**Hotel delivery robot**

**Who needs it**
- Service companies that rent robots to hotels and maintain them with their own technicians.
- Hotels want towels, meals and parcels taken from desk to room by lift, without a porter.

**What it is**
- An upright, self-driving indoor robot with one locked bay behind a powered door, a touch panel for guests and an advertising picture at least 400 mm high.

**Use**
- Load 15 kg; bay at least 30 litres. A parcel of 170 × 200 × 300 mm goes in.
- Lower edge of the opening no higher than 700 mm, for wheelchair users.
- A 3 litre spill stays in the bay.
- Corridor speed 1 m/s; ramps to 10°; stop from top speed within 0.6 m on level floor.
- Works 10 hours; recharges within 6 hours while switched on.

**Limits**
- 650 × 650 mm in plan, 1,150 mm high, 70 kg empty.
- Turns round inside an 800 mm circle, to leave a lift forwards.
- Stays upright under a 75 N sideways push at 900 mm.
- Indoors, on mopped floors.

**Existing dock**
- Two level contacts, 116 and 144 mm above the floor, at least 100 mm wide; 29.4 V, 12 A.

**Safety and service**
- Emergency stop to ISO 13850; it works without software and with one failed contact.
- Touching something at front or rear stops the drive.
- Without power the bay stays locked, staff can open it with a key, and the robot can be pushed away.
- The battery comes out with the robot standing.

**Business**
- 2,000 a year.
- Works cost below €2,800. Tooling is acceptable where it lowers the unit cost.

# The design

**Grip, ramps and an 800 mm circle**

I start with the wheels, because ramp and turning circle pull against each other. I estimate 60 kg empty, so 75 kg loaded. A 10° ramp then pulls with 75 × 9.81 × sin 10° = 128 N.

Two driven wheels at the rear and castors in front would be simplest. But with the axle 190 mm behind the middle, the front corners sweep a circle of about 980 mm. So the driven axle goes near the middle, 13 mm behind it, with a castor at each corner. The farthest corner now lies about 345 mm from the turning centre, which makes a 690 mm circle.

Six wheels on a rigid frame lose their grip at a ramp's foot. The axle lies 174 and 188 mm from the castors' contacts, so the floor there falls away by 174 × 188 / 362 × tan 10° = 16 mm. The driven wheels need springs. A vertical slide would carry the tyre's 53 mm offset as friction in its guide. I choose trailing arms, pivoted 118 mm ahead of the axle and 51 mm above the floor. They allow 19 mm of droop and 20 mm of rise. Driving also presses the tyre down by 51/118 = 0.43 of its pull. The price is that braking eases it by as much.

Each spring gives 11 N/mm × 25 mm = 275 N, at 63 mm from the pivot. That is 275 × 63/118 = 147 N at the tyre; wheel and arm add 35 N, so the pair carries 364 N on the level and 363 N on the ramp. To hold the loaded robot nose down on 10°, the floor must give a friction of 128 / (363 − 0.43 × 128) = 0.42. More preload would help here, but it would lift the front castors when the empty robot starts uphill. I estimate that limit at 0.2 m/s², and set it in the controller.

Climbing takes 128 × 0.0825 / 2 = 5.3 N m a wheel. A bought 6.5 inch hub motor is rated at 7 N m and 139 rpm, or 1.2 m/s on its 165 mm tyre. It needs no gearbox, which serves the cost aim. Its 7.5 N m spring brake gives 182 N a pair, more than the ramp asks. A knob at the rear lifts both brakes by cable.

**A base of flat plates**

A cast base would need a large tool and machining. A 6 mm laser-cut steel plate, tapped or drilled for everything that stands on it, keeps weight low and cost down. The castors hang under 6 mm steel plates on turned aluminium posts; one hanger, turned over, serves both hands. Over them lies a 4 mm aluminium deck. The arms are milled from aluminium and turn in plastic bushes on one hexagon steel beam. Aluminium mudguards under the deck keep the tyres' spray off the boards.

The lidar needs a clear view all round the front, so body and base are parted by a dark slot, 27 mm high. Four spacers and two cable sleeves bridge it. The front spacers stand 123° from straight ahead, which leaves about 240° of free view. Power rises through the left sleeve and signals through the right; their 32 mm bores pass the plugs.

**The door and what it closes**

A door hinged at the skin would show its hinge, and a sliding one would need its own width again inside the flank. Two gooseneck arms on an upright 12 mm shaft swing the door out and aside by 95°. A motor straight on the shaft would give 0.7 N m, and I estimate a need of about 1 N m. A 50 mm crank, a link and a 64 mm lever turn 143° of crank into 95° of door, so the mean torque is 0.7 × 143/95 = 1.05 N m, and more near the shut end. The shut crank stands 11° short of dead centre, so a hand can still open the unlocked door. A sprung solenoid bolt locks it without power; a keyed pull at the rear draws that bolt through a cable.

The arms need room inside, so a hood covers them on the bay's left wall. Between hood and sprung-out bolt 200 mm remain. At the rounded corners of the opening, a 200 mm high parcel has about 192 mm of width. The bay is a moulded cup. A sill cemented across its front makes a tub: 314 × 356 × 62 mm = 7 litres.

**Skin and upper frame**

Four sawn 20 × 20 aluminium profiles carry the shelf, the roof and the door drive. Drilled cross holes set each bracket's height, so nobody measures at assembly. A welded frame would need a jig and straightening.

Thermoformed shells need cheaper tools, but every boss must be glued on and every edge trimmed. The front shell alone has eight bosses and nine screw wells. At 2,000 a year I mould the shells in ABS, 3 mm thick with 1° of draft. Front and rear shells part at the sides, so each is pulled straight off its core. Five hooks a side hold the rear shell at the seam, where screws would show. The battery hatch is cut from sheet.

**Touch, stop and supply**

Each half of the black rim is a bumper with 4 mm of travel, and a sealed switch at each flank. A rubber strip leads the widest ring by about 6 mm at front and rear, so the bumper moves before the ring touches a wall.

Each contact of the stop button drops its own safety relay. The two relays lie in series, so either one cuts drives and door and lets the brakes fall in. The computers stay on and can report a welded contact.

I estimate a mean draw of 95 W. A 25.2 V, 40 Ah pack holds 1,008 Wh, which lasts 10.6 hours. The dock's 12 A, less about 3.3 A in use, fills it in 40 / 8.7 = 4.6 hours. Motors, castors, sensors, screens, computers and battery are bought; the power and door boards are our own.

**Assembly and service**

The bottom plate is the datum. Arms, motors, bumpers and driver go on first, then castors, deck, skirts and ring. The upper body's floor plate is bolted on with its four posts, and takes door drive, shelf, roof, shells, door, bay and display. The cap closes the top, and the battery slides in last. A motor comes out downward through the plate once its clamp is off.

**Check against the brief**

- Load 15 kg: met by calculation; to be tested. All of it in mid-shelf gives 150 × 332 / 4 / (300 × 2² / 6) = 62 N/mm², against a yield of about 190, and each castor is rated at 75 kg.
- Bay: met, about 36 litres behind the closed door, where 30 are asked; the parcel, 170 mm wide, passes.
- Opening's lower edge: met, 626 mm of at most 700.
- Spill: met at rest by calculation, with 7 litres on level floor and 62² × 314 / (2 × tan 10°) mm³ = 3.4 litres nose down on a 10° ramp. The ramp sets the sill's height: 15 mm lower, the tub would hold only about 2 litres there. Driving is harder: braking with 150 N heaps the water against the sill, and the tub then holds 62² × 314 / (2 × 150 / 618) mm³ = 2.5 litres with only the spill aboard, 63 kg in all, even before it surges. That is missed: the sill must rise, and the opening's edge with it, by a height to be worked out. Stops on the ramp and on the level are then to be tested with 3 litres in the tub, and the cemented joint too.
- Picture: met, 476 mm high of at least 400. The touch panel is 8 inch.
- Speed: met, 1.2 m/s for the 1 m/s asked.
- Ramp: motor and suspension travel suffice, but a wet polished ramp counts as missed: holding nose down needs a friction of 0.42, which the tyres may not give there. To be tested; the controller keeps ramps to 0.5 m/s. Tyres that hold well above 0.42 on wet stone are to be found by trial; if none does, the front castors need sprung brakes too, which the knob at the rear must also lift.
- Stopping: at a friction of 0.5 the tyres give 150 N, so 1.2² × 75 / (2 × 150) = 0.36 m of the 0.6 m allowed. Met by calculation if the brakes act within 0.2 s; to be tested.
- Size: met, 552 × 565 mm and about 1,006 mm high, within 650 × 650 × 1,150 mm.
- Mass: estimated at 60 kg; to be weighed.
- Turning circle: met, 690 mm of 800.
- Sideways push: missed if it is sudden. With the castors turned inward and the body leaning 3°, 589 × 0.115 + 182 × 0.07 = 80 N m, or 89 N at 900 mm. Met by calculation for a slow push. The empty robot starts to lean at about 33 N, the price of sprung wheels. A sudden 75 N swings it through those 3° and may tip it, so the castors must stand farther apart; the distance is to be worked out, and widens the base.
- Running and charging: 10 hours aren't shown. They allow 1,008 / 10 = 101 W, only 6% above my estimate, and the pack fades with age. The draw is to be measured and the pack's reserve worked out. Charging is met by calculation, 4.6 of 6 hours, with 1.4 left for its slow end; to be tested.
- Dock: met, strips 110 mm wide, of at least 100, at 116 and 144 mm.
- Contact stop: provided at front and rear, but missed above the bumper; to be tested. On the flanks the ring stands outside the bumper, so a pure side touch isn't felt, and neither is a table edge that meets only the body. The bumper is the last resort and gives no braking distance. Pressure-sensitive strips round the ring and on the body, front and rear, must stop the drive too; their places around door, cameras and display, and their wiring, are to be worked out. The controller slows the robot to 0.3 m/s when the sensors see something near, and even then it rolls on by at least 0.3² × 75 / (2 × 150) = 0.023 m.
- Emergency stop: two channels without software; conformity to be assessed.
- No power: met; bolt, keyed pull and brake knob need none.
- Battery: met; it slides out at the rear after six screws.
- Mopped floors: bumper switches and motors are sealed, the fan and grilles aren't; to be tested.
- Volume and cost: the processes suit 2,000 a year. Cost isn't worked out, and must be, against the €2,800, before release. Gearless motors, flat laser-cut plates, sawn profiles and moulded shells serve it.

The model that follows doesn't have the wider castor stance, the higher sill, the pressure-sensitive strips, or tyres proven on wet stone (failing those, castor brakes). All must be settled before its release, and plan size and turning circle then checked again.

design.py (build123d, millimetres) builds the pieces and their assembly, and ends with product, the parts list, where each made piece names the folder of its shop programs. Its other words: bodies: what moves as one, the first standing still; joins: how the copies of a body hold; joints: a tree, each at 0 in the pose drawn; stops: copies that meet at the end of a range; loops: pins that close a linkage; couples: gears, screws, belts and cables; followers: pushed along until they touch; rolls: how it runs on the floor; springs: their two ends; cables: drawn only; order: each copy with the way it comes from, and how far; show: about six seconds of the product at work; along: threaded on before the wire is fixed; carries: the load of its use; yearly: how many are made in a year; spec: the ratings, loads, sizes and flows of such a product; drives: what moves each axis; tools: tool points with their payload. Part 1 of 5:

FILE: design.py
"""Hotel delivery robot: two sprung hub wheels, four castors, one cargo bay behind a powered door. It drives toward -y; +x is its left."""

import functools
import math

from build123d import *


# ---- Skin. Rows are (height, half width, depth before the middle, depth behind it)
BODY_ROWS = ((240, 265, 258, 258), (380, 266, 254, 249), (520, 258, 246, 240), (660, 245, 236, 231), (800, 229, 226, 222), (940, 206, 214, 213))
BASE_ROWS = ((54, 264, 264, 264), (94, 270, 270, 270), (134, 272, 272, 272), (174, 272, 272, 272), (214, 272, 272, 272))
BODY_FULL, BASE_FULL = (4, 4.5), (4, 4)  # how square the plan is, before and behind the middle
BODY, BASE = (BODY_ROWS, BODY_FULL), (BASE_ROWS, BASE_FULL)
WALL, TRIM, TRIM_GAP, DRAFT = 3, 2.5, 0.2, 1  # shell wall, wall of overlays, their gap to the shell, degrees of draft
CORNER_R, RIB_R, SHUT_OFF = 1.5, 0.8, 3  # inside the corners of moulded walls, at the roots of ribs; degrees where steel shuts on steel
SEAM, LIP = 0.6, 3  # shadow gap and lap between half shells
BODY_Z, CAP_Z, SKIRT_Z = 252, 930, 62
CAP_FOOT = (208, 215, 214)
CAP_PROFILE = ((930.6, 0), (948, 4), (964, 13), (977, 26), (988, 44), (994, 61), (996, 76))  # height, inset
CAP_TILT, TOP_Z = 4, CAP_PROFILE[-1][0]  # the top falls toward the door
RING_PROFILE = ((196, 276), (205, 275.4), (214, 274.2), (221, 271), (225, 264))  # height, half width
RING_BORE = 238
BUMPER_PROFILE = ((36, 262), (42, 267), (50, 269.5), (60, 270.5))
BUFFER_T, BUFFER_END, BUFFER_ZS = 12, 180, (49, 59)  # rubber strip round each bumper's corners: it leads the red ring by more than the bumper's travel
DOOR_Z, DOOR_A, DOOR_B, DOOR_CUT, DOOR_FULL = 747, 141, 146, 15, 3.8  # middle, half width, height above the middle, and how much less lies below it, over the sill
DOOR_GAP, DOOR_LAP, DOOR_STAND = 4, 10, 2
SEAL_W, SEAL_T = 3, 3  # soft foam, squeezed by a third
LOOP_EDGE = ((0, 925), (70, 922), (122, 908), (150, 882), (163, 840), (167, 750), (165, 675), (159, 632), (142, 603), (108, 577), (85, 554), (72, 518), (62, 432), (54, 345), (48, 252))
CHEEK_EDGE = ((39, 66), (43, 92), (54, 120), (70, 146), (105, 169), (165, 182), (215, 187), (240, 186), (250, 172), (251, 120), (246, 80), (232, 66))
CHEEK_LAND, CHEEK_HEEL = 1, 0.64  # on the flank its edge ends in a land, from this share of its outline on
STRIP_FORE = ((-140, 254), (-112, 360), (-62, 470), (20, 590), (120, 690), (240, 772))  # y, z
STRIP_AFT = ((240, 672), (150, 636), (60, 560), (-22, 460), (-72, 356), (-96, 254))
STRIP_X, STRIP_T = 150, 3.5
SPRUE_Z, SPRUE_HOLE = 486, 12
EYE_Z, EYE_D = 950, 13  # the camera over the door
PROBE_X, PROBE_Z, PROBE_PITCH, PROBE_D = 151, 137, 28, 16
DISPLAY_Z, DISPLAY_Y, DISPLAY_TILT = 655, 214, 3.7  # middle of its glass
DISPLAY_WINDOW, DISPLAY_SIZE, VESA = (268, 476, 28), (290, 500, 18), 100  # 21.5 inch, VESA 100
TOUCH_Y, TOUCH_GLASS, TOUCH_BODY = -52, (236, 150, 40, 2), (176, 112, 12)
PANEL_Y, PANEL_Z, PANEL_TILT = 184, 979, 45  # a flat on the cap's rear shoulder: the stop button stands free on it
BUTTON_X, PORT_X = 50, 84
VENT_Z, VENT_X, VENT_PITCH, VENT_SLOT = 305, 50, 10, (4, 50)
PAD_Y, PAD_HALF, PAD_TOP = 272.5, 113, 194  # flat on the rear skirt for the battery's hatch
HATCH_SIZE, HATCH_T, HATCH_OPENING, HATCH_X, HATCH_ZS = (218, 128), 3, (190, 124), 102, (78, 172)
POCKET_X, POCKET_Y, POCKET_Z, POCKET_SIZE = 146, 250, 172, (52, 34, 10)  # main switch on the left, brake release on the right
GRILLE_ZS, GRILLE_D, GRILLE_PITCH, GRILLE_XS = (72, 80, 88), 5, 14, (84, 126, 196)  # staggered holes low in the hatch and the rear skirt
CONTACT_ZS, CONTACT_SIZE, CONTACT_STUDS = (116, 144), (110, 14, 2), 70

# ---- Chassis
PLATE_Z, PLATE_T, PLATE_HALF = 30, 6, 254
PLATE_CORNER, PLATE_BREAK = 2, 0.4  # radius of its corners, and chamfer on the edges of its underside, where hands lift the base
PLATE_TOP = PLATE_Z + PLATE_T
DECK_Z, DECK_T, DECK_HALF = 196, 4, 264
DECK_TOP = DECK_Z + DECK_T
SKIRT_TOP = DECK_TOP + WALL + 1
FLOOR_Z, FLOOR_T = 256, 3
FLOOR_TOP = FLOOR_Z + FLOOR_T
SHELF_Z, SHELF_T, SHELF_FRONT = 545, 2, -222
ROOF_Z, ROOF_T = 920, 3
ROOF_TOP = ROOF_Z + ROOF_T
TRACK, TYRE_D, TYRE_W, AXLE_D, AXLE_FLAT = 400, 165, 46, 16, 7
AXLE_Y, AXLE_Z = 13, TYRE_D / 2  # under the centre of mass
# Each wheel block is a trailing arm. Its pivot lies ahead of the axle and above the floor, so that driving presses the tyre down
# and braking eases it, by 0.43 of the tyre's pull: a stop at the brakes' full torque leaves the rear castors on the floor
PIVOT_Y, PIVOT_D, PIVOT_PLAY, BEAM_AF, BEAM_XS = -105, 16, 0.3, 30, (40, 110)
PIVOT_Z = PLATE_TOP + BEAM_AF / 2
BLOCK_X, BLOCK_W, BLOCK_BOSS, BLOCK_NECK, BLOCK_HEAD = 147, 34, 14, (54, 70), (22, 16)  # neck: its two heights; head: behind and above the axle
CLAMP_T, CLAMP_GAP, CLAMP_HOLES, CLAMP_L = 8, 0.3, (18, 28), 38
DROOP, BUMP = 9, 10  # degrees, or 19 and 20 at the tyre; the foot and the crest of a 10 degree ramp each take 16
ROD_Y, ROD_D, ROD_L, ROD_SLOT = -42, 10, 148, (10, 12)
# 275 N a spring: enough grip to hold and to climb 10 degrees with the load, and no more, so that the front castors stay down
# when the empty robot starts there
SPRING_WIRE, SPRING_D, SPRING_COILS, SPRING_FITTED, SPRING_FREE = 3.5, 25, 14, 80, 105
BUMP_STOP, BUMP_STUD, BUMP_Y = (20, 24, 5), 12, AXLE_Y - 4  # a rubber cone over each axle: diameter, height, tip radius
BUSH_FLANGE, SEAT_T = 1, 10
SPRING_Z = BLOCK_NECK[1]
SEAT_Z = SPRING_Z + SPRING_FITTED
WHEEL_WINDOW, AXLE_WINDOW = (162, 228, 176), (124, 52)  # from x, to x, length; from x, length: a motor comes out downward
MUDGUARD_T, MUDGUARD_W, MUDGUARD_REACH, MUDGUARD_CROWN, MUDGUARD_KNEES, MUDGUARD_TIP = 1.5, 49, 96, 44, (144, 62), 86  # half lengths about the axle, and the heights between which it stands upright
RELEASE_R, RELEASE_TURN, RELEASE_PULL = 44, 14, 11  # the brakes' hand levers, and the knob that pulls both
CASTOR_X, CASTOR_Y, CASTOR_ROOM = 150, 181, 120
HANGER_T, HANGER_OUTLINE, HANGER_POSTS = 6, ((-73, 48), (38, 48), (83, -68), (22, -68), (22, -108), (-73, -54)), ((60, -44), (-53, -47), (-61, 37))  # from the left rear castor's axis
POST_D, SIDE_POST, END_POST, SPACER_D = 16, (160, 92), (92, 185), 20
SLEEVE_X, SLEEVE_Y, SLEEVE_D, SLEEVE_SPIGOT, SLEEVE_BORE = 95, 70, 40, 36, 32
# 56 cells of size 21700 and 5 Ah, 7 in series: two layers, each in a holder of 135 x 113 x 78, and 45 of length for the BMS and the sockets
BATTERY_SIZE, BATTERY_Y = (144, 210, 120), 120  # it slides out through the hatch, over the rear bumper
TRAY_T, TRAY_PLAY, TRAY_LEG, TRAY_LEGS, TRAY_FLANGE, TRAY_LIP = 2, 1, (7.1, 25), (110, (40, 125, 195)), (93, 126, 26), 18  # flange: half width, height, its own height
BATTERY_Z = PLATE_TOP + TRAY_LEG[1]
DRIVER_SIZE, DRIVER_Y, DRIVER_HOLES = (116, 78, 32), -47, (128, 66)
RACK_Z, RACK_W, RACK_L, RACK_Y = 84, 124, 140, -62
POWER_BOARD, POWER_HOLES, DOOR_BOARD, DOOR_HOLES, DOOR_BOARD_Y, BOARD_T = (130, 130), (104, 118), (80, 50), (70, 40), 45, 1.6
LIDAR_Y, LIDAR_RISE, LIDAR_HOLES = -195, 14, 44
# A bumper is guided by its middle pin and rests on the two at its flanks; a hit anywhere takes one flank through the travel, and trips the switch there.
# It is the last resort: lidar, cameras and probes slow the robot to 0.3 m/s before it comes near. It bottoms on all three pins and on two castor posts
BUMPER_TRAVEL, BUMPER_TONGUE, BUMPER_LUG_Y, BUMPER_PIN_Y, FLANK_PIN, FLANK_SLOT = 4, (70, -224), -231, -243, (237, -110), 12
BUMPER_PIN, LINK_PIN = (10, 16, 7, 8, 9), (5, 9, 4, 4, 8)  # shoulder screws: shoulder, head, the head's height, thread and its length
BUMPER_SPRING_X, BUMPER_SPRING_Z, ANCHOR_Y, SWITCH_AT, FINGER_Y = 22, 49, -202, (239, -62), -74  # the switches lie outside the tyres' track
BACKSTOP_W, BACKSTOP_TOP, BACKSTOP_RIBS = 18, 57, (-6, 0, 6)
SKIRT_PROP_X = 114
RING_SEAT_Z = 218  # high enough for a hexagon key in the lidar slot
RING_WELLS = [(sx * x, sy * y) for sy in (-1, 1) for sx in (-1, 1) for x, y in ((70, 251), (211, 211))]

# ---- Upper frame, bay and door
PROFILE, FRAME_X, FRAME_YS = 20, 176, (-130, 150)
FRAME_BACK, FRAME_FRONT, FRAME_IN = FRAME_YS[1] + PROFILE / 2, FRAME_YS[0] - PROFILE / 2, FRAME_X - PROFILE / 2
FLOOR_TAB_Y, FLOOR_BACK_Y, SHELL_BOSS_X, SHELL_BOSS_ZS, BACK_WELL = -232, 231, 110, (282, 528), (112, 305)
LEDGE_X, LEDGE_Y = 60, 195
CAP_PLUGS, CAP_PLUG_L = ((133, TOUCH_Y, 991.5), (84, 78, 1000.5)), 6
CAP_WELLS = [(s * x, y) for s in (-1, 1) for x, y, _ in CAP_PLUGS]
ROOF_HOLE_X, RISER, STOP_PLUG_AT = 172, (177, 60), (-110, 135)
STAY_Y, STAY_T, STAY_W, STAY_GAP, STAY_FOOT, STAY_XS = -6.5, 3, 36, 0.5, 24, (220, 166)  # a fin behind each seam; the inner edges of its two feet
# The rear shell hooks into slots of both fins, and its lip shuts the front shell's in; the rear skirt's hooks reach behind the front skirt's lip
HOOK_ZS, HOOK_T, HOOK_W, HOOK_SET, HOOK_TIP, HOOK_SLOT = (290, 440, 590, 740, 890), 1.6, 7, 4, -13, (8.5, 5)
SKIRT_HOOK_ZS, SKIRT_HOOK_W, SKIRT_HOOK_TIP = (100, 160), 5, -10
HOOK_HEEL = 1  # behind the middle, where a hook's tongue leaves its rib
LINER_Y, LINER_Z, LINER_SIZE, LINER_BACK = -200, 732, (326, 364, 16), 149
LINER_GAP, BOND = 2, 0.1  # to the front shell; solvent cement
SILL_Y, SILL_Z, SILL_T, SILL_GAP, LINER_SEAL = -210, 618, 2.5, 4, (8, 6)  # the liner's own front wall; width and free thickness of the foam before its ledge
STRAP_ZS, STRAP_X, STRAP_T = (575, 877), 110, 3
CAMERA_RISE, CAMERA_YS, CAMERA_TILT, CAMERA_SIZE, CAMERA_WINDOW = 18, (-230, -217), 15, (90, 25, 25), (76, 22)
PANE_LAP, PANE_T, EYE_PANE = 3, 1.5, 20  # cover glasses close the cameras' windows
LOOP_BOSSES = [(0, 340), (0, 450), (0, 575), (-100, 900), (100, 900), (-151, 660), (151, 660), (-151, 832), (151, 832)]
CHEEK_BOSSES = [(66, 92), (150, 168), (150, 84), (218, 124)]
HINGE_X, HINGE_Y, DOOR_SWING = FRAME_X, -172, 95
ARM_ZS, ARM_T, NECK_RADII, NECK_START, NECK_SWEEP = (677, 817), 4, (78, 94), 119, 75
SPOKE = (-6, 8)  # its edges; just past the swing, the upper one meets the rim of the opening
CARRIER_Y, CARRIER_X = -212, (-100, 98)
DOOR_RIB_XS, DOOR_RIB_ZS = (-87, -30, 27, 84), (665, 700, 747, 794, 841)
DOOR_BOSSES = [(x, z) for x in DOOR_RIB_XS for z in DOOR_RIB_ZS[1::2]]
DOOR_RIM, DOOR_RIB_T, DOOR_RIB_Y, DOOR_RIB_LEAN, DOOR_GUSSET = (-7, 117, 128), 1.3, -218, 4.3, 26  # the rim rib's middle, half width and height above DOOR_Z, with DOOR_CUT less below: it swings clear of the opening's hinge side
ARM_GUARD_T, ARM_GUARD_PLAY, ARM_GUARD_Y, ARM_GUARD_FLANGE = 2.5, 3, -187, 8
LOCK_X, LOCK_Y, LOCK_SIZE, LOCK_FLANGE, LOCK_HOLES = -145, -204, (27, 15, 17), (36, 1.2), (16, 27)  # solenoid bolt at the door's free edge
BOLT, BOLT_STROKE, LOCK_LEAD_Z = 7, 8, 715
KEY_D, KEY_HEAD, KEY_L, KEY_CORE, KEY_PULL, KEY_WELL = 19, (22, 3), 20, 12, 10, (26, 2)  # keyed pull for the lock's hand release, between fan and loudspeaker; its well in the rear shell: bore, wall
KEEPER_X, KEEPER_T, KEEPER_W, KEEPER_GAP, KEEPER_PLAY = -117, 2, 38, 2, 0.8
KEEPER_BOSSES = [(KEEPER_X, DOOR_Z + s * 12) for s in (-1, 1)]
DRIVE_Z, DRIVE_T, TOP_BEARING_Z = 470, 3, 841
LEVER_R, LEVER_START, CRANK_R, CRANK_START, CRANK_Y, LINK_Z = 64, 130, 50, 107, -30, 491.5  # shut, the crank stands 11 degrees short of dead centre, so that the unlocked door opens by hand
DRIVE_SET = 1.5  # the gearmotor slides this far each way, to set the shut door on its seal
SENSOR_LEAD = 10  # degrees past each end: the crank's leading edge reaches the sensor within a degree of that end
COMPUTER_SIZE, COMPUTER_Y = (150, 110, 48), -55
BOSS_D, PILOT_D = 7, 2.8  # bosses for 3.5 mm screws that form their own thread

# Swivel castor
CASTOR_D = 75  # wheel diameter
CASTOR_W = 25  # tread width
CASTOR_H = 100  # total height, floor to plate top
CASTOR_PL = 77  # plate length
CASTOR_PW = 67  # plate width
CASTOR_PT = 2.5  # plate thickness
CASTOR_HX = 61.5  # bolt holes apart, along the plate's length
CASTOR_HY = 51.5  # bolt holes apart, along its width
CASTOR_HOLE = 8.2  # bolt hole
CASTOR_OFF = 20  # axle behind the swivel axis
CASTOR_HUB = 32  # hub length, between the fork's legs
CASTOR_AXLE = 8  # axle bolt
CASTOR_T = 2.5  # fork sheet thickness
CASTOR_RACE = 50  # diameter of the swivel bearing
CASTOR_RH = 9  # height of the swivel bearing

# Bumper microswitch
SWITCH_HX = -8.6  # lever's hinge along x
SWITCH_HY = 7.6  # lever's hinge above the mounting holes
SWITCH_REACH = 16  # lever's length from its hinge
SWITCH_LIFT = 12.5  # lever's slope at rest
SWITCH_WIDE = 3.6  # lever width
SWITCH_ROLLER = 0  # roller diameter, 0 for a plain lever
SWITCH_RISE = 0  # roller's axis above the lever
SWITCH_L = 19.8  # case length
SWITCH_H = 10.2  # case height
SWITCH_T = 6.4  # case thickness
SWITCH_BELOW = 2.9  # mounting holes above the case's foot
SWITCH_PITCH = 9.5  # between the mounting holes
SWITCH_HOLE = 2.35  # mounting hole
SWITCH_PX = -2.5  # plunger from the middle, along x
SWITCH_PD = 2  # plunger diameter
SWITCH_TX = [-8, 0.8, 8]  # terminals along x
SWITCH_TERM_L = 6.4  # length of the potting round them

# Stop button
STOP_D = 16  # threaded body in the hole
STOP_COLLAR = 20  # collar diameter
STOP_COLLAR_H = 5  # collar height
STOP_HEAD = 30  # mushroom head diameter
STOP_HEAD_H = 14  # head height
STOP_RISE = 27  # head's top above the panel, without a key
STOP_TRAVEL = 4  # travel to the latch
STOP_KEY_D = 0  # lock barrel in the head, 0 for twist release
STOP_PANEL = 2  # panel thickness that it is drawn for
STOP_MAX_PANEL = 3.5  # thickest panel
STOP_NUT = 20  # fixing ring diameter
STOP_NUT_H = 4  # fixing ring height
STOP_DEEP = 28  # depth behind the panel's front, without solder tabs
STOP_BLOCK_W = 8.8  # width of one contact block
STOP_BLOCK_L = 17.8  # length of the contact blocks
STOP_BLOCKS = 2  # contact blocks side by side
STOP_SCREW = 0  # head of a terminal screw, turned from behind (0: solder tabs)
STOP_TERM_W = 2.8  # solder tab's width (0: screw terminals)
STOP_TERM_T = 0.5  # solder tab's thickness
STOP_TERM_L = 6  # solder tab's length

# Push button
PUSH_BARREL = 16  # barrel thread, major diameter
PUSH_HEAD = 18  # head diameter
PUSH_HEAD_H = 2  # head height
PUSH_BUTTON = 12  # button diameter
PUSH_RAISE = 0.3  # how far the button stands above the head
PUSH_TRAVEL = 2.5  # button travel
PUSH_THREAD_L = 15  # threaded length behind the panel's front
PUSH_DEPTH = 26  # depth behind the panel's front, without the tabs
PUSH_TABS = [[-4.0, 0], [0, 0], [4.0, 0]]  # tabs' places, x and y
PUSH_TAB_L = 7  # tab length
PUSH_NUT = 18  # nut across flats
PUSH_PANEL = 2  # panel thickness for which the nut is drawn
PUSH_RING = []  # diameter of the light ring, on lit sizes

# Fan
FAN_S = 60  # side of the square frame
FAN_T = 25  # depth of the frame
FAN_P = 50  # pitch of the four screw holes
FAN_HOLE = 4.3  # screw hole
FAN_FL = 4  # thickness of each of the two flanges
FAN_BORE = 57  # air duct's inner diameter
FAN_HUB = 31  # rotor hub's diameter
FAN_BLADES = 7  # blades
FAN_ARMS = 3  # struts that hold the motor
FAN_ARM = 3  # depth of the struts
FAN_WIRE = 1.2  # lead's outer diameter

# Loudspeaker
SPEAKER_W = 52  # frame's width, both ways
SPEAKER_DEEP = 32  # depth behind the flange
SPEAKER_CUT = 48  # cut-out
SPEAKER_PITCH = 42  # between the screw holes, both ways
SPEAKER_HOLE = 3.4  # screw hole
SPEAKER_TRAY = 18  # basket depth
SPEAKER_MAG = 40  # magnet diameter
SPEAKER_MAG_T = 8  # magnet thickness
SPEAKER_MAG_ID = 20  # magnet's hole
SPEAKER_PLATE = 3  # thickness of each steel plate at the magnet

# Door gearmotor
SPUR_D = 37  # gearbox diameter
SPUR_GEARS = 26.5  # gearbox length
SPUR_CAN = 34.5  # motor diameter
SPUR_CAN_L = 30.8  # motor length behind the gearbox
SPUR_OFF = 7  # shaft from the gearbox's middle
SPUR_SHAFT = 6  # shaft diameter
SPUR_FLAT = 5.5  # shaft over its flat
SPUR_SHAFT_L = 21  # shaft's end from the front
SPUR_FLAT_L = 12  # length of the flat
SPUR_BOSS = 12  # boss round the shaft, diameter
SPUR_BOSS_H = 6  # boss height
SPUR_RING = 31  # circle of the six M3 threads, diameter
SPUR_TAG = (11, 6)  # terminals from the middle, and their length

# Ring terminal
LUG_HOLE = 4.3  # hole in the ring
LUG_B = 8  # ring's outer diameter
LUG_T = 0.75  # ring thickness
LUG_F = 7  # from the stud's axis to the sleeve
LUG_H = 10  # sleeve length
LUG_BARREL = 3.3  # barrel's outer diameter; its bore is BARREL - 2 T
LUG_BARRELL = 4.8  # barrel length
LUG_SLEEVE = 4.3  # sleeve diameter before crimping

UP, DOWN, FORE, AFT, LEFT, RIGHT = (0, 0, 1), (0, 0, -1), (0, -1, 0), (0, 1, 0), (1, 0, 0), (-1, 0, 0)
ON_BASE = (Align.CENTER, Align.CENTER, Align.MIN)
HANGING = (Align.CENTER, Align.CENTER, Align.MAX)
FAR = 1200


# ---- Shapes that many pieces share
def at(point, way=UP):
    """A place whose z points along way: for a screw, out of its head."""
    return Plane(point, z_dir=way).location


def polar(radius, angle, about=(0, 0)):
    return (about[0] + radius * math.cos(math.radians(angle)), about[1] + radius * math.sin(math.radians(angle)))


def slab(x=(-FAR, FAR), y=(-FAR, FAR), z=(-FAR, FAR)):
    return Solid.make_box(x[1] - x[0], y[1] - y[0], z[1] - z[0], Plane((x[0], y[0], z[0])))


def peg(point, way, d, length, draft=DRAFT):
    """A round boss or pin of diameter d at point, which widens along way by its draft."""
    plane = Plane(point, z_dir=way)
    return Solid.make_cone(d / 2, d / 2 + length * math.tan(math.radians(draft)), length, plane) if draft else Solid.make_cylinder(d / 2, length, plane)


def block(plane, width, length, radius, height, draft=DRAFT):
    """A rounded rectangle on plane that widens along its normal by its draft."""
    rims = []
    for rise in (0, height):
        grow = rise * math.tan(math.radians(draft))
        face = Face.make_rect(width + 2 * grow, length + 2 * grow)
        rims.append(plane.offset(rise) * (face.fillet_2d(radius + grow, face.vertices()) if radius else face).outer_wire())
    return Solid.make_loft(rims, ruled=True)


def half_plan(half, depth, full, inset=0.0, lean=0.0):
    """Points of half a rounded square, from +x to -x, moved inward by inset; lean is the draft from its ends."""
    points = []
    for k in range(17):
        c, s = math.cos(k * math.pi / 16), math.sin(k * math.pi / 16)
        r = (abs(c) ** full + s ** full) ** (-1 / full)
        u, v = r * c, r * s
        normal = Vector(math.copysign(abs(u) ** (full - 1), u) / half, v ** (full - 1) / abs(depth)).normalized()
        points.append(Vector((half - lean * abs(depth) * v) * u - inset * normal.X, math.copysign(abs(depth) * v - inset * normal.Y, depth)))
    return points


def plan(z, half, front, back, full, inset=0.0, side=0, lean=DRAFT, tilt=0.0):
    """The outline at height z; side -1 or 1 gives only the front or the rear half."""
    edges, slope = [], math.tan(math.radians(lean))
    for way, depth, power in ((-1, front, full[0]), (1, back, full[1])):
        if side != -way:
            points = [Vector(p.X, p.Y, z + p.Y * tilt) for p in half_plan(half, way * depth, power, inset, slope)]
            step = depth * math.tan(math.pi / 16) * 0.99
            edges.append(Edge.make_spline(points, [Vector(-slope, k * way, k * way * tilt) * step for k in (1, -1)], parameters=list(range(17)), scale=False))
    return Wire(edges + [Edge.make_line(points[-1], points[0])] * abs(side))


@functools.cache
def skin(shape, inset=0.0, side=0):
    """The solid inside the body's or the base's skin, moved inward by inset."""
    rows, full = shape
    return Solid.make_loft([plan(*row, full, inset, side) for row in rows])


def skin_depth(shape, x, z, side=-1):
    """How far before (or behind) the middle the skin lies at x, z, to the millimetre."""
    return round(max(side * point.Y for point, _ in skin(shape).find_intersection_points(Axis((x, 0, z), AFT))))


def skin_point(solid, start, way):
    """Where a ray from inside leaves a skin."""
    return max((point for point, _ in solid.find_intersection_points(Axis(start, way))), key=Vector(way).dot)


def inset_profile(profile, wall):
    """A profile of (height, inset) moved into the material by wall; its first point drops by 1, so that the foot is open."""
    moved = []
    for k, (z, inset) in enumerate(profile):
        (z0, i0), (z1, i1) = profile[max(k - 1, 0)], profile[min(k + 1, len(profile) - 1)]
        slope = math.pi / 2 if k == len(profile) - 1 else math.atan2(i1 - i0, z1 - z0)
        moved.append((z - wall * math.sin(slope), inset, wall * math.cos(slope)) if k else (z - bool(wall), inset, wall))
    return moved


@functools.cache
def cap_skin(wall=0.0):
    return Solid.make_loft([plan(z, *(size - inset for size in CAP_FOOT), BODY_FULL, extra, lean=DRAFT, tilt=math.tan(math.radians(CAP_TILT)) * max(z - CAP_PROFILE[0][0], 0) / (TOP_Z - wall - CAP_PROFILE[0][0]))
                            for z, inset, extra in inset_profile(CAP_PROFILE, wall)])


@functools.cache
def ring_skin(wall=0.0):
    return Solid.make_loft([plan(z, -inset, -inset, -inset, BASE_FULL, extra) for z, inset, extra in inset_profile([(z, -half) for z, half in RING_PROFILE], wall)])


@functools.cache
def bumper_skin(wall=0.0):
    """The rim opens upward; with a wall, the room in it."""
    rows = [(z + wall * (1 - k / 2) * (k < 2) + bool(wall) * (k == len(BUMPER_PROFILE) - 1), half - wall * (0.6, 0.9, 1, 1)[k]) for k, (z, half) in enumerate(BUMPER_PROFILE)]
    return Solid.make_loft([plan(z, half, half, half, BASE_FULL) for z, half in rows])


def through_front(wire, y=(-300, -120)):
    """An outline drawn as (x, z), as a prism through the front."""
    return Solid.extrude(Plane.XZ.offset(-y[0]) * Face(wire), (0, y[1] - y[0], 0))


def door_outline(grow=0.0):
    return Pos(0, DOOR_Z) * plan(0, DOOR_A, DOOR_B - DOOR_CUT, DOOR_B, (DOOR_FULL, DOOR_FULL), -grow, lean=0)


def loop_outline():
    right = [Vector(p) for p in LOOP_EDGE]
    edge = Edge.make_spline([Vector(-p.X, p.Y) for p in right[:0:-1]] + right)
    return Wire([edge, Edge.make_line(edge @ 1, edge @ 0)])


def cheek_outline():
    edge = Edge.make_spline([Vector(p) for p in CHEEK_EDGE])
    return Wire([edge, Edge.make_line(edge @ 1, edge @ 0)])


def strip_outline():
    fore, aft = (Edge.make_spline([Vector(p) for p in points]) for points in (STRIP_FORE, STRIP_AFT))
    return Wire([fore, Edge.make_line(fore @ 1, aft @ 0), aft, Edge.make_line(aft @ 1, fore @ 0)])


def facing(y, way, x=0, z=0):
    return Plane((x, y, z), x_dir=(1, 0, 0), z_dir=way)


WELL_FLOOR, WELL_IN, WELL_OUT, BOSS_RISE = 2.5, 9, 13, 11
LOOP_SEATS = [(x, BOSS_RISE - skin_depth(BODY, x, z), z) for x, z in LOOP_BOSSES]  # where an overlay's boss ends on the floor of its well
CHEEK_SEATS = [(x, BOSS_RISE + 2 - skin_depth(BASE, x, z), z) for x, z in CHEEK_BOSSES]
BOTH_CHEEK_SEATS = [(s * x, y, z) for s in (1, -1) for x, y, z in CHEEK_SEATS]
BACK_SEATS = [(s * BACK_WELL[0], FLOOR_BACK_Y + WELL_FLOOR, BACK_WELL[1]) for s in (-1, 1)]
CAP_SEATS = [(x, y, ROOF_TOP + WELL_FLOOR) for x, y in CAP_WELLS]
RING_SEATS = [(x, y, RING_SEAT_Z) for x, y in RING_WELLS]
LOCK_BOSSES = [(LOCK_X + sx * LOCK_HOLES[0] / 2, LOCK_Y, DOOR_Z + sz * LOCK_HOLES[1] / 2) for sx in (-1, 1) for sz in (-1, 1)]
SHELL_BOSSES = [(s * SHELL_BOSS_X, y, z) for y, z in zip((FLOOR_TAB_Y, SHELF_FRONT), SHELL_BOSS_ZS) for s in (-1, 1)]
PROBE_EAR, PROBE_LENGTH = 32, 18
FRONT_PROBES, REAR_PROBES = ([(x, PROBE_LENGTH - skin_depth(BASE, abs(x) + PROBE_PITCH / 2, PROBE_Z), PROBE_Z) for x in xs] for xs in ((-PROBE_X, 0, PROBE_X), (-PROBE_X, PROBE_X)))
DISPLAY_PLANE = Plane((0, DISPLAY_Y, DISPLAY_Z), x_dir=(-1, 0, 0), z_dir=(0, *polar(1, DISPLAY_TILT)))
PANEL = Plane((0, PANEL_Y, PANEL_Z), x_dir=(1, 0, 0), z_dir=(0, *polar(1, 90 - PANEL_TILT)))
TOUCH_PLANE = Plane((0, TOUCH_Y, TOP_Z + TOUCH_Y * math.tan(math.radians(CAP_TILT))), x_dir=(1, 0, 0), z_dir=(0, *polar(1, 90 + CAP_TILT)))


def wells(seats, way, share, length=80):
    """Screw wells that open along way. share 0: their hollows; 1: their outsides."""
    return [peg(Vector(p) - Vector(way) * WELL_FLOOR * share, way, WELL_IN + (WELL_OUT - WELL_IN) * share, length) for p in seats]


def well_holes(seats, way, d):
    return [peg(Vector(p) - Vector(way) * (WELL_FLOOR + 1), way, d, WELL_FLOOR + 2, 0) for p in seats]


def pilots(seats, way, depths):
    """Cored holes in bosses, down to the wall."""
    taper = 2 * math.tan(math.radians(0.6))
    return [peg(Vector(p) + Vector(way) * depth, -Vector(way), PILOT_D - depth * taper, depth + 1, 0.6) for p, depth in zip(seats, depths)]


def display_frame(share):
    """The bevel round the display. share 0: its show face; 1: its back."""
    width, height, radius = DISPLAY_WINDOW
    return block(DISPLAY_PLANE.offset(3 * share - 2.5), width + 6 * share, height + 6 * share, radius + 3 * share, 40, 15)


def button_panel(share):
    """What the flat takes off the cap. share 0: from its show face; 1: from its back."""
    return block(PANEL.offset(-WALL * share), 400, 160, 0, 30, 0)


def glass_recess(share):
    width, length, radius, depth = TOUCH_GLASS
    grow = 0.3 + WALL * share
    return block(TOUCH_PLANE.offset(-depth - WALL * share), width + 2 * grow, length + 2 * grow, radius + grow, 12, 8)


def contact_pad(share):
    """The flat on the rear skirt, drawn like the front one at -y. share 0: its show face; 1: its back."""
    return block(facing(-PAD_Y + WALL * share, AFT), 2 * (PAD_HALF - WALL * share), 2 * (PAD_TOP - WALL * share), 12 - WALL * share, 12 + 8 * share, 5)


def pockets(share):
    """In the rear skirt, drawn at -y. share 0: their hollows; 1: their outsides."""
    width, height, radius = POCKET_SIZE
    cups = [block(facing(WALL * share - POCKET_Y, FORE, s * POCKET_X, POCKET_Z), width + 2 * WALL * share, height + 2 * WALL * share, radius + WALL * share, 30, 2) for s in (-1, 1)]
    return [cup.fillet(CORNER_R + WALL * share, cup.faces().sort_by(Axis.Y)[-1].edges()) for cup in cups]


def grille(x0, x1):
    """Holes on a staggered grid between x0 and x1, as (x, z)."""
    return [(x, z) for row, z in enumerate(GRILLE_ZS) for x in range(x0 + row % 2 * GRILLE_PITCH // 2, x1 + 1, GRILLE_PITCH)]


def ledges(places, way, z):
    """Tabs that lie on a plate and run along way into the wall."""
    return [block(facing(y - 9 * way[1], way, x, z + WALL / 2), 22, WALL - 0.44, 0, 60, 0.5) for x, y in places]


def key_well(share):
    """Round the keyed pull. share 0: its hollow; 1: its outside."""
    bore, wall = KEY_WELL
    return peg((0, FLOOR_BACK_Y + 1, VENT_Z), AFT, bore + 2 * wall * share, 40)


def hook_root(z):
    """The inner edge of the seam's hook at the height z."""
    return round(skin_point(skin(BODY, WALL), (0, STAY_Y, z), LEFT).X) - HOOK_SET - HOOK_W


def seam_hook(side, root, z, width, tip):
    """A rib that runs out into the flank behind the seam, and its tongue, which reaches forward to y = tip and ends in a lead-in."""
    rib = block(facing(tip, AFT, side * (root + 20), z), 40, HOOK_T, 0, 190, 0.5)
    spare = [(root + width + 40, tip - 1), (root + width - 2, tip - 1), (root + width, tip + 2), (root + width + 0.2, HOOK_HEEL), (root + width + 40, HOOK_HEEL)]
    return rib.cut(Solid.extrude(Face(Wire.make_polygon([(side * x, y, z - 5) for x, y in spare])), (0, 0, 10)))


def rib_roots(part):
    """The long edges in which the ribs that were added last meet the wall."""
    return part.edges(Select.NEW).filter_by(lambda edge: edge.length > 100)


def hollowed(room, *walls):
    """A room less the walls that stand in it, with the corners between them rounded."""
    rest = room.cut(*walls)
    return rest.fillet(CORNER_R, new_edges(room, *walls, combined=rest))


def lap(shape, side):
    """What is cut from a half shell at the seam: the front keeps its inner half wall as a lip, the rear its outer."""
    return slab(y=(-SEAM - LIP, 20)).cut(skin(shape, WALL / 2 + 0.1, -1)) if side < 0 else skin(shape, WALL / 2 - 0.1) & slab(y=(-20, 0.3))


# ---- Moulded outside
@functools.cache
def make_front_shell():
    seats = SHELL_BOSSES + LOCK_BOSSES
    bosses = [peg(p, FORE, BOSS_D, 40) for p in seats]
    tabs = ledges([(s * LEDGE_X, -LEDGE_Y) for s in (-1, 1)], FORE, ROOF_TOP)
    with BuildPart() as shell:
        add(skin(BODY, 0, -1) & slab(z=(BODY_Z, CAP_Z)))
        add(lap(BODY, -1), mode=Mode.SUBTRACT)
        add((skin(BODY, WALL) & slab(y=(-FAR, 10))).cut(*bosses, *tabs, *wells(LOOP_SEATS, FORE, 1, 40)), mode=Mode.SUBTRACT)
        add([through_front(door_outline(-DOOR_LAP)), *wells(LOOP_SEATS, FORE, 0, 40)], mode=Mode.SUBTRACT)
        add([block(facing(-225, FORE, z=z), *(size + 2 * PANE_LAP + 2 for size in CAMERA_WINDOW), 8, 50) for z in CAMERA_WINDOW_ZS], mode=Mode.SUBTRACT)
        add(well_holes(LOOP_SEATS, FORE, 4) + pilots(seats, FORE, [skin_depth(BODY, x, z) + y - WALL for x, y, z in seats]), mode=Mode.SUBTRACT)
        add([peg((s * LEDGE_X, -LEDGE_Y, ROOF_Z), UP, 4.5, 9, 0) for s in (-1, 1)], mode=Mode.SUBTRACT)
        add(peg((0, -230, SPRUE_Z), FORE, SPRUE_HOLE, 30, 0), mode=Mode.SUBTRACT)  # where the sprue stood, behind the stem
    return shell.part


@functools.cache
def make_rear_shell():
    tabs = ledges([(s * LEDGE_X, LEDGE_Y) for s in (-1, 1)], AFT, ROOF_TOP)
    with BuildPart() as shell:
        add(skin(BODY) & slab(y=(-LIP, FAR), z=(BODY_Z, CAP_Z)))
        add(lap(BODY, 1), mode=Mode.SUBTRACT)
        add(hollowed(skin(BODY, WALL), display_frame(1)).cut(key_well(1), *tabs, *wells(BACK_SEATS, AFT, 1, 40)), mode=Mode.SUBTRACT)
        add([display_frame(0), key_well(0), *wells(BACK_SEATS, AFT, 0, 40)], mode=Mode.SUBTRACT)
        add([seam_hook(s, hook_root(z), z, HOOK_W, HOOK_TIP) & skin(BODY, WALL / 3) for s in (-1, 1) for z in HOOK_ZS])
        fillet(rib_roots(shell), RIB_R)
        add([block(facing(240, AFT, s * VENT_X + k * VENT_PITCH, VENT_Z), *VENT_SLOT, 1.5, 20) for s in (-1, 1) for k in range(-3, 4)], mode=Mode.SUBTRACT)
        add(well_holes(BACK_SEATS, AFT, 4.5) + [peg((s * LEDGE_X, LEDGE_Y, ROOF_Z), UP, 4.5, 9, 0) for s in (-1, 1)], mode=Mode.SUBTRACT)
    return shell.part


@functools.cache
def cap_blank():
    """The cap as moulded. Its screw wells."""
    with BuildPart() as cap:
        add(cap_skin())
        add(wells(CAP_SEATS, UP, 1, 20))
        add(cap_skin(WALL).cut(glass_recess(1), button_panel(1), *wells(CAP_SEATS, UP, 1, 90)), mode=Mode.SUBTRACT)
        add([glass_recess(0), button_panel(0)], mode=Mode.SUBTRACT)
        add(block(TOUCH_PLANE.offset(-10), TOUCH_BODY[0] + 2, TOUCH_BODY[1] + 2, 3, 12, 6), mode=Mode.SUBTRACT)
        add(wells(CAP_SEATS, UP, 0, 90) + well_holes(CAP_SEATS, UP, 4.5), mode=Mode.SUBTRACT)
    return cap.part


PANEL_HOLES = ((0, 16.2), (BUTTON_X, 16.2), (-BUTTON_X, 16.2), (PORT_X, 12.2))


def make_top_cap():
    with BuildPart() as cap:
        add(cap_blank())
        add(peg((0, -190, EYE_Z), FORE, EYE_D, 30, 0), mode=Mode.SUBTRACT)
        add([peg(PANEL.from_local_coords((x, 0, 1)), -PANEL.z_dir, d, WALL + 2, 0) for x, d in PANEL_HOLES], mode=Mode.SUBTRACT)
    return cap.part


def overlay(shape, outline, seats, gap=TRIM_GAP, wall=TRIM, holes=()):
    """A trim that lies on the front of the skin, with bosses for screws from behind."""
    with BuildPart() as trim:
        add(skin(shape, -gap - wall, -1) & outline)
        room = skin(shape, -gap, -1)
        add(room.cut(*(peg(p, FORE, BOSS_D, 40) for p in seats)) if seats else room, mode=Mode.SUBTRACT)
        if seats or holes:
            add([*pilots(seats, FORE, [skin_depth(shape, x, z) + y + gap - 0.3 for x, y, z in seats]), *holes], mode=Mode.SUBTRACT)
    return trim.part


CAMERA_WINDOW_ZS = (FLOOR_TOP + CAMERA_RISE + 8, SHELF_Z - CAMERA_RISE - 8)


@functools.cache
def make_loop_trim():
    windows = [block(facing(-225, FORE, z=z), *CAMERA_WINDOW, 7, 50) for z in CAMERA_WINDOW_ZS]
    return overlay(BODY, through_front(loop_outline()), LOOP_SEATS, holes=[through_front(door_outline(DOOR_GAP)), *windows])


@functools.cache
def make_door():
    (middle, half, high), start, depth = DOOR_RIM, CARRIER_Y - 1, 32
    grow = depth * math.tan(math.radians(0.5))

    def rim(inset, widen):
        return Solid.make_loft([facing(start - k * depth, FORE, middle, DOOR_Z) * plan(0, half, high - DOOR_CUT, high, (DOOR_FULL, DOOR_FULL), inset - k * widen, lean=0) for k in (0, 1)], ruled=True)

    def rib(x, z, width, height):
        return block(facing(start, FORE, x, z), width, height, 0, depth, 0.5)

    seats = [(x, CARRIER_Y, z) for x, z in DOOR_BOSSES + KEEPER_BOSSES]
    straight = [rib(x, DOOR_Z, DOOR_RIB_T, 300) for x in DOOR_RIB_XS] + [rib(0, z, 300, DOOR_RIB_T) for z in DOOR_RIB_ZS] + [rib(x - 7, z, 12, DOOR_RIB_T) for x, z in KEEPER_BOSSES]
    tops = block(Plane((0, DOOR_RIB_Y, DOOR_Z), x_dir=LEFT, z_dir=(0, *polar(-1, -DOOR_RIB_LEAN))), 400, 400, 0, 40, 0)
    ribs = rim(0, grow).cut(rim(DOOR_RIB_T, -grow).cut(*straight)) & tops
    gussets = [rib(x, z, *size) for x, z in DOOR_BOSSES for size in ((DOOR_RIB_T, DOOR_GUSSET), (DOOR_GUSSET, DOOR_RIB_T))]
    with BuildPart() as door:
        add(skin(BODY, -DOOR_STAND - WALL, -1) & through_front(door_outline()))
        add(skin(BODY, -DOOR_STAND, -1).cut(ribs.fuse(*gussets, *(peg(p, FORE, BOSS_D, 40) for p in seats)).clean()), mode=Mode.SUBTRACT)
        add(pilots(seats, FORE, [skin_depth(BODY, x, z) + y + DOOR_STAND - 0.3 for x, y, z in seats]), mode=Mode.SUBTRACT)
    return door.part


@functools.cache
def make_door_seal():  # foam tape at its free thickness
    return overlay(BODY, through_front(door_outline(2 + SEAL_W - DOOR_LAP)), [], 0.02, SEAL_T, [through_front(door_outline(2 - DOOR_LAP))])


def cheek_heel():
    """What is taken off the cheek's outer edge, which would run out to a feather."""
    edge = cheek_outline().edges().sort_by(SortBy.LENGTH)[-1]
    rim = [edge @ (CHEEK_HEEL + (1 - CHEEK_HEEL) * k / 12) for k in range(12)] + [edge @ 1 + edge % 1]
    land = [Vector(skin_point(skin(BASE, -TRIM_GAP - CHEEK_LAND if k else 0), (p.X, 0, p.Y), FORE).Y, p.Y) for k, p in enumerate(rim)]
    around = Wire.make_polygon([land[-1], (0, land[-1].Y), (0, DECK_Z), (land[0].X, DECK_Z), land[0]], close=False)
    return Solid.extrude(Plane.YZ * Face(Wire([Edge.make_spline(land), *around.edges()])), (FAR, 0, 0))


@functools.cache
def make_left_cheek():
    probes = [peg((PROBE_X + s * PROBE_PITCH / 2, -250, PROBE_Z), FORE, PROBE_D + 1, 40) for s in (-1, 1)]
    return overlay(BASE, through_front(cheek_outline()), CHEEK_SEATS, holes=[*probes, cheek_heel()])


def make_right_cheek():
    return mirror(make_left_cheek(), Plane.YZ)


@functools.cache
def side_strip(span):
    """Each stroke is parted at the shells' seam, so that either shell comes off alone."""
    with BuildPart() as strip:
        add(skin(BODY, -0.1 - STRIP_T) & (Solid.extrude(Plane.YZ.offset(STRIP_X) * Face(strip_outline()), (200, 0, 0)) & slab(y=span)))
        add(skin(BODY, -0.1), mode=Mode.SUBTRACT)  # bonded on with tape
    return strip.part


def make_left_front_strip():
    return side_strip((-FAR, -SEAM - LIP))


def make_left_rear_strip():
    return side_strip((-LIP, FAR))


def make_right_front_strip():
    return mirror(make_left_front_strip(), Plane.YZ)


def make_right_rear_strip():
    return mirror(make_left_rear_strip(), Plane.YZ)


INSERT = (5, 6)  # heat-set, M4


def skirt(side, probes, seats):
    """Half of the base's skirt, drawn toward -y; the rear one is turned round."""
    ears = [(x + s * PROBE_EAR, y, z) for x, y, z in probes for s in (-1, 1)]
    tabs = ledges([p for p in RING_WELLS if p[1] < 0], FORE, DECK_TOP)
    props = [block(facing(-CASTOR_Y - HANGER_OUTLINE[0][1] - 0.6, FORE, s * SKIRT_PROP_X, CASTOR_H + HANGER_T / 2), *size, 0, 70, 0.5)  # crossed ribs lead a kick into the castors' hangers
             for s in (-1, 1) for size in ((1.4, 18), (18, 1.4))]
    inserts = [(s * HATCH_X, -PAD_Y, z) for s in (-1, 1) for z in HATCH_ZS]
    with BuildPart() as half:
        if side < 0:
            add(skin(BASE, 0, -1) & slab(z=(SKIRT_Z, SKIRT_TOP)))
            add(lap(BASE, -1), mode=Mode.SUBTRACT)
            room = skin(BASE, WALL)
        else:
            add([solid & slab(y=(-FAR, LIP), z=(SKIRT_Z, SKIRT_TOP)) for solid in (skin(BASE), contact_pad(0))])
            add(skin(BASE, WALL / 2 - 0.1) & slab(y=(-0.3, 20)), mode=Mode.SUBTRACT)
            room = hollowed(skin(BASE, WALL), *pockets(1)).fuse(contact_pad(1)).cut(*(peg((x, y + INSERT[1] + 2, z), FORE, INSERT[0] + 4.5, 12) for x, y, z in inserts))
        add(room.cut(*(peg(p, FORE, BOSS_D, 40) for p in ears), *tabs, *props, *wells(seats, FORE, 1, 40)), mode=Mode.SUBTRACT)
        add([peg((x + s * PROBE_PITCH / 2, -250, z), FORE, PROBE_D + 0.5, 40) for x, _, z in probes for s in (-1, 1)], mode=Mode.SUBTRACT)
        add(pilots(ears, FORE, [skin_depth(BASE, x, z) + y - WALL for x, y, z in ears]) + wells(seats, FORE, 0, 40), mode=Mode.SUBTRACT)
        add(well_holes(seats, FORE, 4) + [peg((x, y, DECK_Z), UP, 4.5, 12, 0) for x, y in RING_WELLS if y < 0], mode=Mode.SUBTRACT)
        if side > 0:
            roots = [round(skin_point(skin(BASE, WALL), (0, 0, z), LEFT).X - 0.5 - SKIRT_HOOK_W, 1) for z in SKIRT_HOOK_ZS]
            hooks = [HALVES[1] * seam_hook(s, root, z, SKIRT_HOOK_W, SKIRT_HOOK_TIP) & skin(BASE, WALL / 3) for s in (-1, 1) for root, z in zip(roots, SKIRT_HOOK_ZS)]
            add([hook & slab(y=(-FAR, -HOOK_HEEL)) for hook in hooks])
            fillet(rib_roots(half), RIB_R)
            add([hook & slab(y=(-HOOK_HEEL, FAR)) for hook in hooks])
            add([block(facing(-PAD_Y + 10, FORE, z=SKIRT_Z), HATCH_OPENING[0], 2 * HATCH_OPENING[1], 5, 12), *pockets(0)], mode=Mode.SUBTRACT)
            add([peg(p, AFT, INSERT[0], INSERT[1] + 3, 0) for p in inserts], mode=Mode.SUBTRACT)
            add([peg((s * POCKET_X, -POCKET_Y - 1, POCKET_Z), AFT, d, WALL + 2, 0) for s, d in ((-1, 20.2), (1, 12.2))], mode=Mode.SUBTRACT)
            add([peg((s * x, 6 - skin_depth(BASE, x, z), z), FORE, GRILLE_D, 9) for s in (-1, 1) for x, z in grille(*GRILLE_XS[1:])], mode=Mode.SUBTRACT)
    return half.part


@functools.cache
def make_front_skirt():
    return skirt(-1, FRONT_PROBES, BOTH_CHEEK_SEATS)


@functools.cache
def make_rear_skirt():
    return skirt(1, REAR_PROBES, [])


def upright_prism(half, z0, z1):
    return Solid.extrude(Face(plan(z0, half, half, half, BASE_FULL, lean=0)), (0, 0, z1 - z0))


@functools.cache
def make_red_ring():
    column = RING_SEAT_Z - WELL_FLOOR - DECK_TOP - WALL
    with BuildPart() as ring:
        add(ring_skin())
        add(ring_skin(WALL).cut(*wells(RING_SEATS, UP, 1, 30), *(peg((x, y, DECK_TOP + WALL), UP, WELL_IN, column + 1) for x, y in RING_WELLS)), mode=Mode.SUBTRACT)
        add([upright_prism(RING_BORE, DECK_TOP, FLOOR_Z), *wells(RING_SEATS, UP, 0, 30)], mode=Mode.SUBTRACT)
        add([peg((x, y, z - WELL_FLOOR), DOWN, 4.5, column + 1, 0.6) for x, y, z in RING_SEATS], mode=Mode.SUBTRACT)
        add([peg(p, DOWN, 4.5, WELL_FLOOR, 0) for p in RING_SEATS], mode=Mode.SUBTRACT)
    return ring.part


BUMPER_PIN_L = 6

@functools.cache
def make_bumper():
    """Half of the black rim. Its flange slides on the bottom plate."""
    top, (pin_x, pin_y), pin = PLATE_TOP + WALL, FLANK_PIN, BUMPER_PIN[0]
    post_x, pad_y = CASTOR_X + HANGER_POSTS[2][0], -CASTOR_Y - HANGER_POSTS[2][1] - SPACER_D / 2 - BUMPER_TRAVEL
    with BuildSketch(Plane.XY.offset(PLATE_Z)) as opening:
        add(Face(plan(0, 244, 244, 244, BASE_FULL, lean=0)))
        with Locations(*[(s * CASTOR_X, -CASTOR_Y - BUMPER_TRAVEL) for s in (-1, 1)]):
            Circle(CASTOR_ROOM / 2)
        with Locations((0, BUMPER_TONGUE[1] - 30)):
            RectangleRounded(BUMPER_TONGUE[0], 60, 6, mode=Mode.SUBTRACT)
        with Locations((0, pin_y - 5)), GridLocations(2 * pin_x + 14, 0, 2, 1):
            RectangleRounded(36, 38, 4, mode=Mode.SUBTRACT)  # round the flank pins
        with Locations((0, SWITCH_AT[1] + 2)), GridLocations(2 * SWITCH_AT[0], 0, 2, 1):
            RectangleRounded(SWITCH_L + 4, 32, 2)  # room for the switches
        with Locations((0, pad_y - 15)), GridLocations(2 * post_x, 0, 2, 1):
            Rectangle(BACKSTOP_W + 2, 30, mode=Mode.SUBTRACT)  # under the backstops
        with Locations((0, FINGER_Y - 4)), GridLocations(2 * SWITCH_AT[0] + 24, 0, 2, 1):
            RectangleRounded(24, 8, 2, mode=Mode.SUBTRACT)  # fingers before the switches
    middle, flanks = (0, BUMPER_PIN_Y - BUMPER_TRAVEL / 2), [(s * pin_x, pin_y - BUMPER_TRAVEL / 2) for s in (-1, 1)]
    with BuildPart() as bumper:
        add(bumper_skin() & slab(y=(-FAR, -BUMPER_TRAVEL - 1)))
        add(bumper_skin(WALL), mode=Mode.SUBTRACT)
        extrude(opening.sketch, 20, mode=Mode.SUBTRACT)
        add(block(Plane((0, BUMPER_LUG_Y - 1.19, BUMPER_SPRING_Z + 7), z_dir=DOWN, x_dir=LEFT), 2 * BUMPER_SPRING_X + 14, 2.2, 0, BUMPER_SPRING_Z + 8 - top, 0.75))  # the springs press here
        add([block(Plane((x, BUMPER_LUG_Y - 9, BUMPER_SPRING_Z + 3), z_dir=DOWN, x_dir=LEFT), 1.8, 15, 0, BUMPER_SPRING_Z + 4 - top, 0.75) for x in (-BUMPER_SPRING_X, BUMPER_SPRING_X)])
        add([block(Plane((x + s * 4.3, BUMPER_LUG_Y + 1, BUMPER_SPRING_Z + 3), z_dir=DOWN, x_dir=LEFT), 1.6, 5, 0, BUMPER_SPRING_Z + 4 - top, 0.75) for x in (-BUMPER_SPRING_X, BUMPER_SPRING_X) for s in (-1, 1)])  # and sit between these ribs
        add([block(Plane((s * (SWITCH_AT[0] + 9), FINGER_Y - 1.2, top + 3), z_dir=DOWN, x_dir=LEFT), 13, 2.2, 0, 4) for s in (-1, 1)])  # these work the switches
        for x in (-post_x, post_x):  # backstops: ribs from the wall to a pad that meets a castor post
            add(block(Plane((x, pad_y - 1.35, BACKSTOP_TOP), z_dir=DOWN, x_dir=LEFT), BACKSTOP_W, 2.2, 0, BACKSTOP_TOP + 1 - top, 0.75))
            add([block(Plane((x + rib, pad_y - 22, BACKSTOP_TOP - 1), z_dir=DOWN, x_dir=LEFT), 1.7, 42, 0, BACKSTOP_TOP - top, 0.75) & bumper_skin(WALL / 2) for rib in BACKSTOP_RIBS])
        with BuildSketch(Plane.XY.offset(top - 1)):
            with Locations(middle):
                SlotCenterToCenter(BUMPER_TRAVEL, pin + 6, rotation=90)
            with Locations(*flanks):
                RectangleRounded(FLANK_SLOT + 6, BUMPER_TRAVEL + pin + 6, 7)
        extrude(amount=BUMPER_PIN_L - WALL + 0.7)
        with BuildSketch(Plane.XY.offset(PLATE_Z)):
            with Locations(middle):
                SlotCenterToCenter(BUMPER_TRAVEL - 0.3, pin + 0.3, rotation=90)
            with Locations(*flanks):
                RectangleRounded(FLANK_SLOT, BUMPER_TRAVEL + pin, pin / 2 - 0.5)  # wide, so that the bumper can swing about either
        extrude(amount=20, mode=Mode.SUBTRACT)
    return bumper.part


def liner_body(inset):
    """The bay narrows toward its back by the draft."""
    width, height, radius = LINER_SIZE
    shrink = (LINER_BACK - inset - LINER_Y) * math.tan(math.radians(DRAFT)) + inset
    body = block(facing(LINER_BACK - inset, FORE, z=LINER_Z), width - 2 * shrink, height - 2 * shrink, radius - inset, 420)
    return body.fillet(10 - inset, body.faces().sort_by(Axis.Y)[-1].edges())


def liner_notches():
    """For the door's two arms, and for the lock's lead and its release cable."""
    arms = [block(facing(FRAME_YS[0] + 6, FORE, FRAME_IN, z + s * ARM_T / 2), 30, ARM_T + 3, 0, 130, SHUT_OFF) for z, s in zip(ARM_ZS, (1, -1))]
    return arms + [block(facing(LOCK_Y + 14, FORE, -FRAME_IN, z), 30, 8, 0, 60, SHUT_OFF) for z in (LOCK_LEAD_Z, DOOR_Z)]


LINER_BOSSES = [(s * STRAP_X, FRAME_BACK, z) for s in (-1, 1) for z in STRAP_ZS]


@functools.cache
def make_bay_liner():
    with BuildPart() as liner:
        add(liner_body(0) & skin(BODY, WALL + LINER_GAP))
        add(liner_body(WALL), mode=Mode.SUBTRACT)
        add([peg(p, FORE, BOSS_D, FRAME_BACK - LINER_BACK + 1) for p in LINER_BOSSES])
        add(peg((0, FRAME_BACK, LINER_Z), FORE, 4, FRAME_BACK - LINER_BACK + 1))  # what is left of the sprue
        add(pilots(LINER_BOSSES, FORE, [FRAME_BACK - LINER_BACK] * 4), mode=Mode.SUBTRACT)
        add(liner_notches(), mode=Mode.SUBTRACT)
    return liner.part


def sill_body(inset):
    """What lies in the liner, before the sill's back and under its ledge, which falls into the bay."""
    ledge = block(Plane((0, SILL_Y, SILL_Z - inset), x_dir=LEFT, z_dir=(0, *polar(-1, 88))), 400, 200, 0, 100, 0)
    return liner_body(WALL + BOND + inset) & slab(y=(-FAR, SILL_Y - inset)) & ledge


@functools.cache
def make_liner_sill():
    """Cemented into the liner by its rim, it makes a tight tub of seven litres, which is wiped out through the door."""
    room = sill_body(SILL_T)
    back, ledge = room.faces().sort_by(Axis.Y)[-1], room.faces().sort_by(Axis.Z)[-1]
    with BuildPart() as sill:
        add(sill_body(0) & skin(BODY, WALL + SILL_GAP))
        fillet(sill.faces().sort_by(Axis.Y)[-1].edges().sort_by(Axis.Z)[-1], CORNER_R + SILL_T)  # the cemented edges stay square, and leave no groove in the tub
        add(room.fillet(CORNER_R, [*back.edges(), *ledge.edges().sort_by(Axis.Y)[1:-1]]), mode=Mode.SUBTRACT)
    return sill.part


@functools.cache
def make_liner_seal():  # foam tape at its free thickness, squeezed by a third: it leads drips from the door's opening on to the sill's ledge
    tape, thick = LINER_SEAL
    half = LINER_SIZE[0] / 2 - WALL - 1
    return overlay(BODY, slab((-half, half), (-300, -120), (SILL_Z - tape / 2, SILL_Z + tape / 2)), [], -WALL - thick, thick - 0.02)


LINER_WALL = Plane((LINER_SIZE[0] / 2 - WALL - BOND, LINER_Y, 0), x_dir=(*polar(1, 90 + DRAFT), 0), z_dir=(*polar(-1, DRAFT), 0))  # its left one, from inside
ARM_GUARD_Z, ARM_GUARD_H = sum(ARM_ZS) / 2, ARM_ZS[1] - ARM_ZS[0] + 2 * ARM_GUARD_PLAY
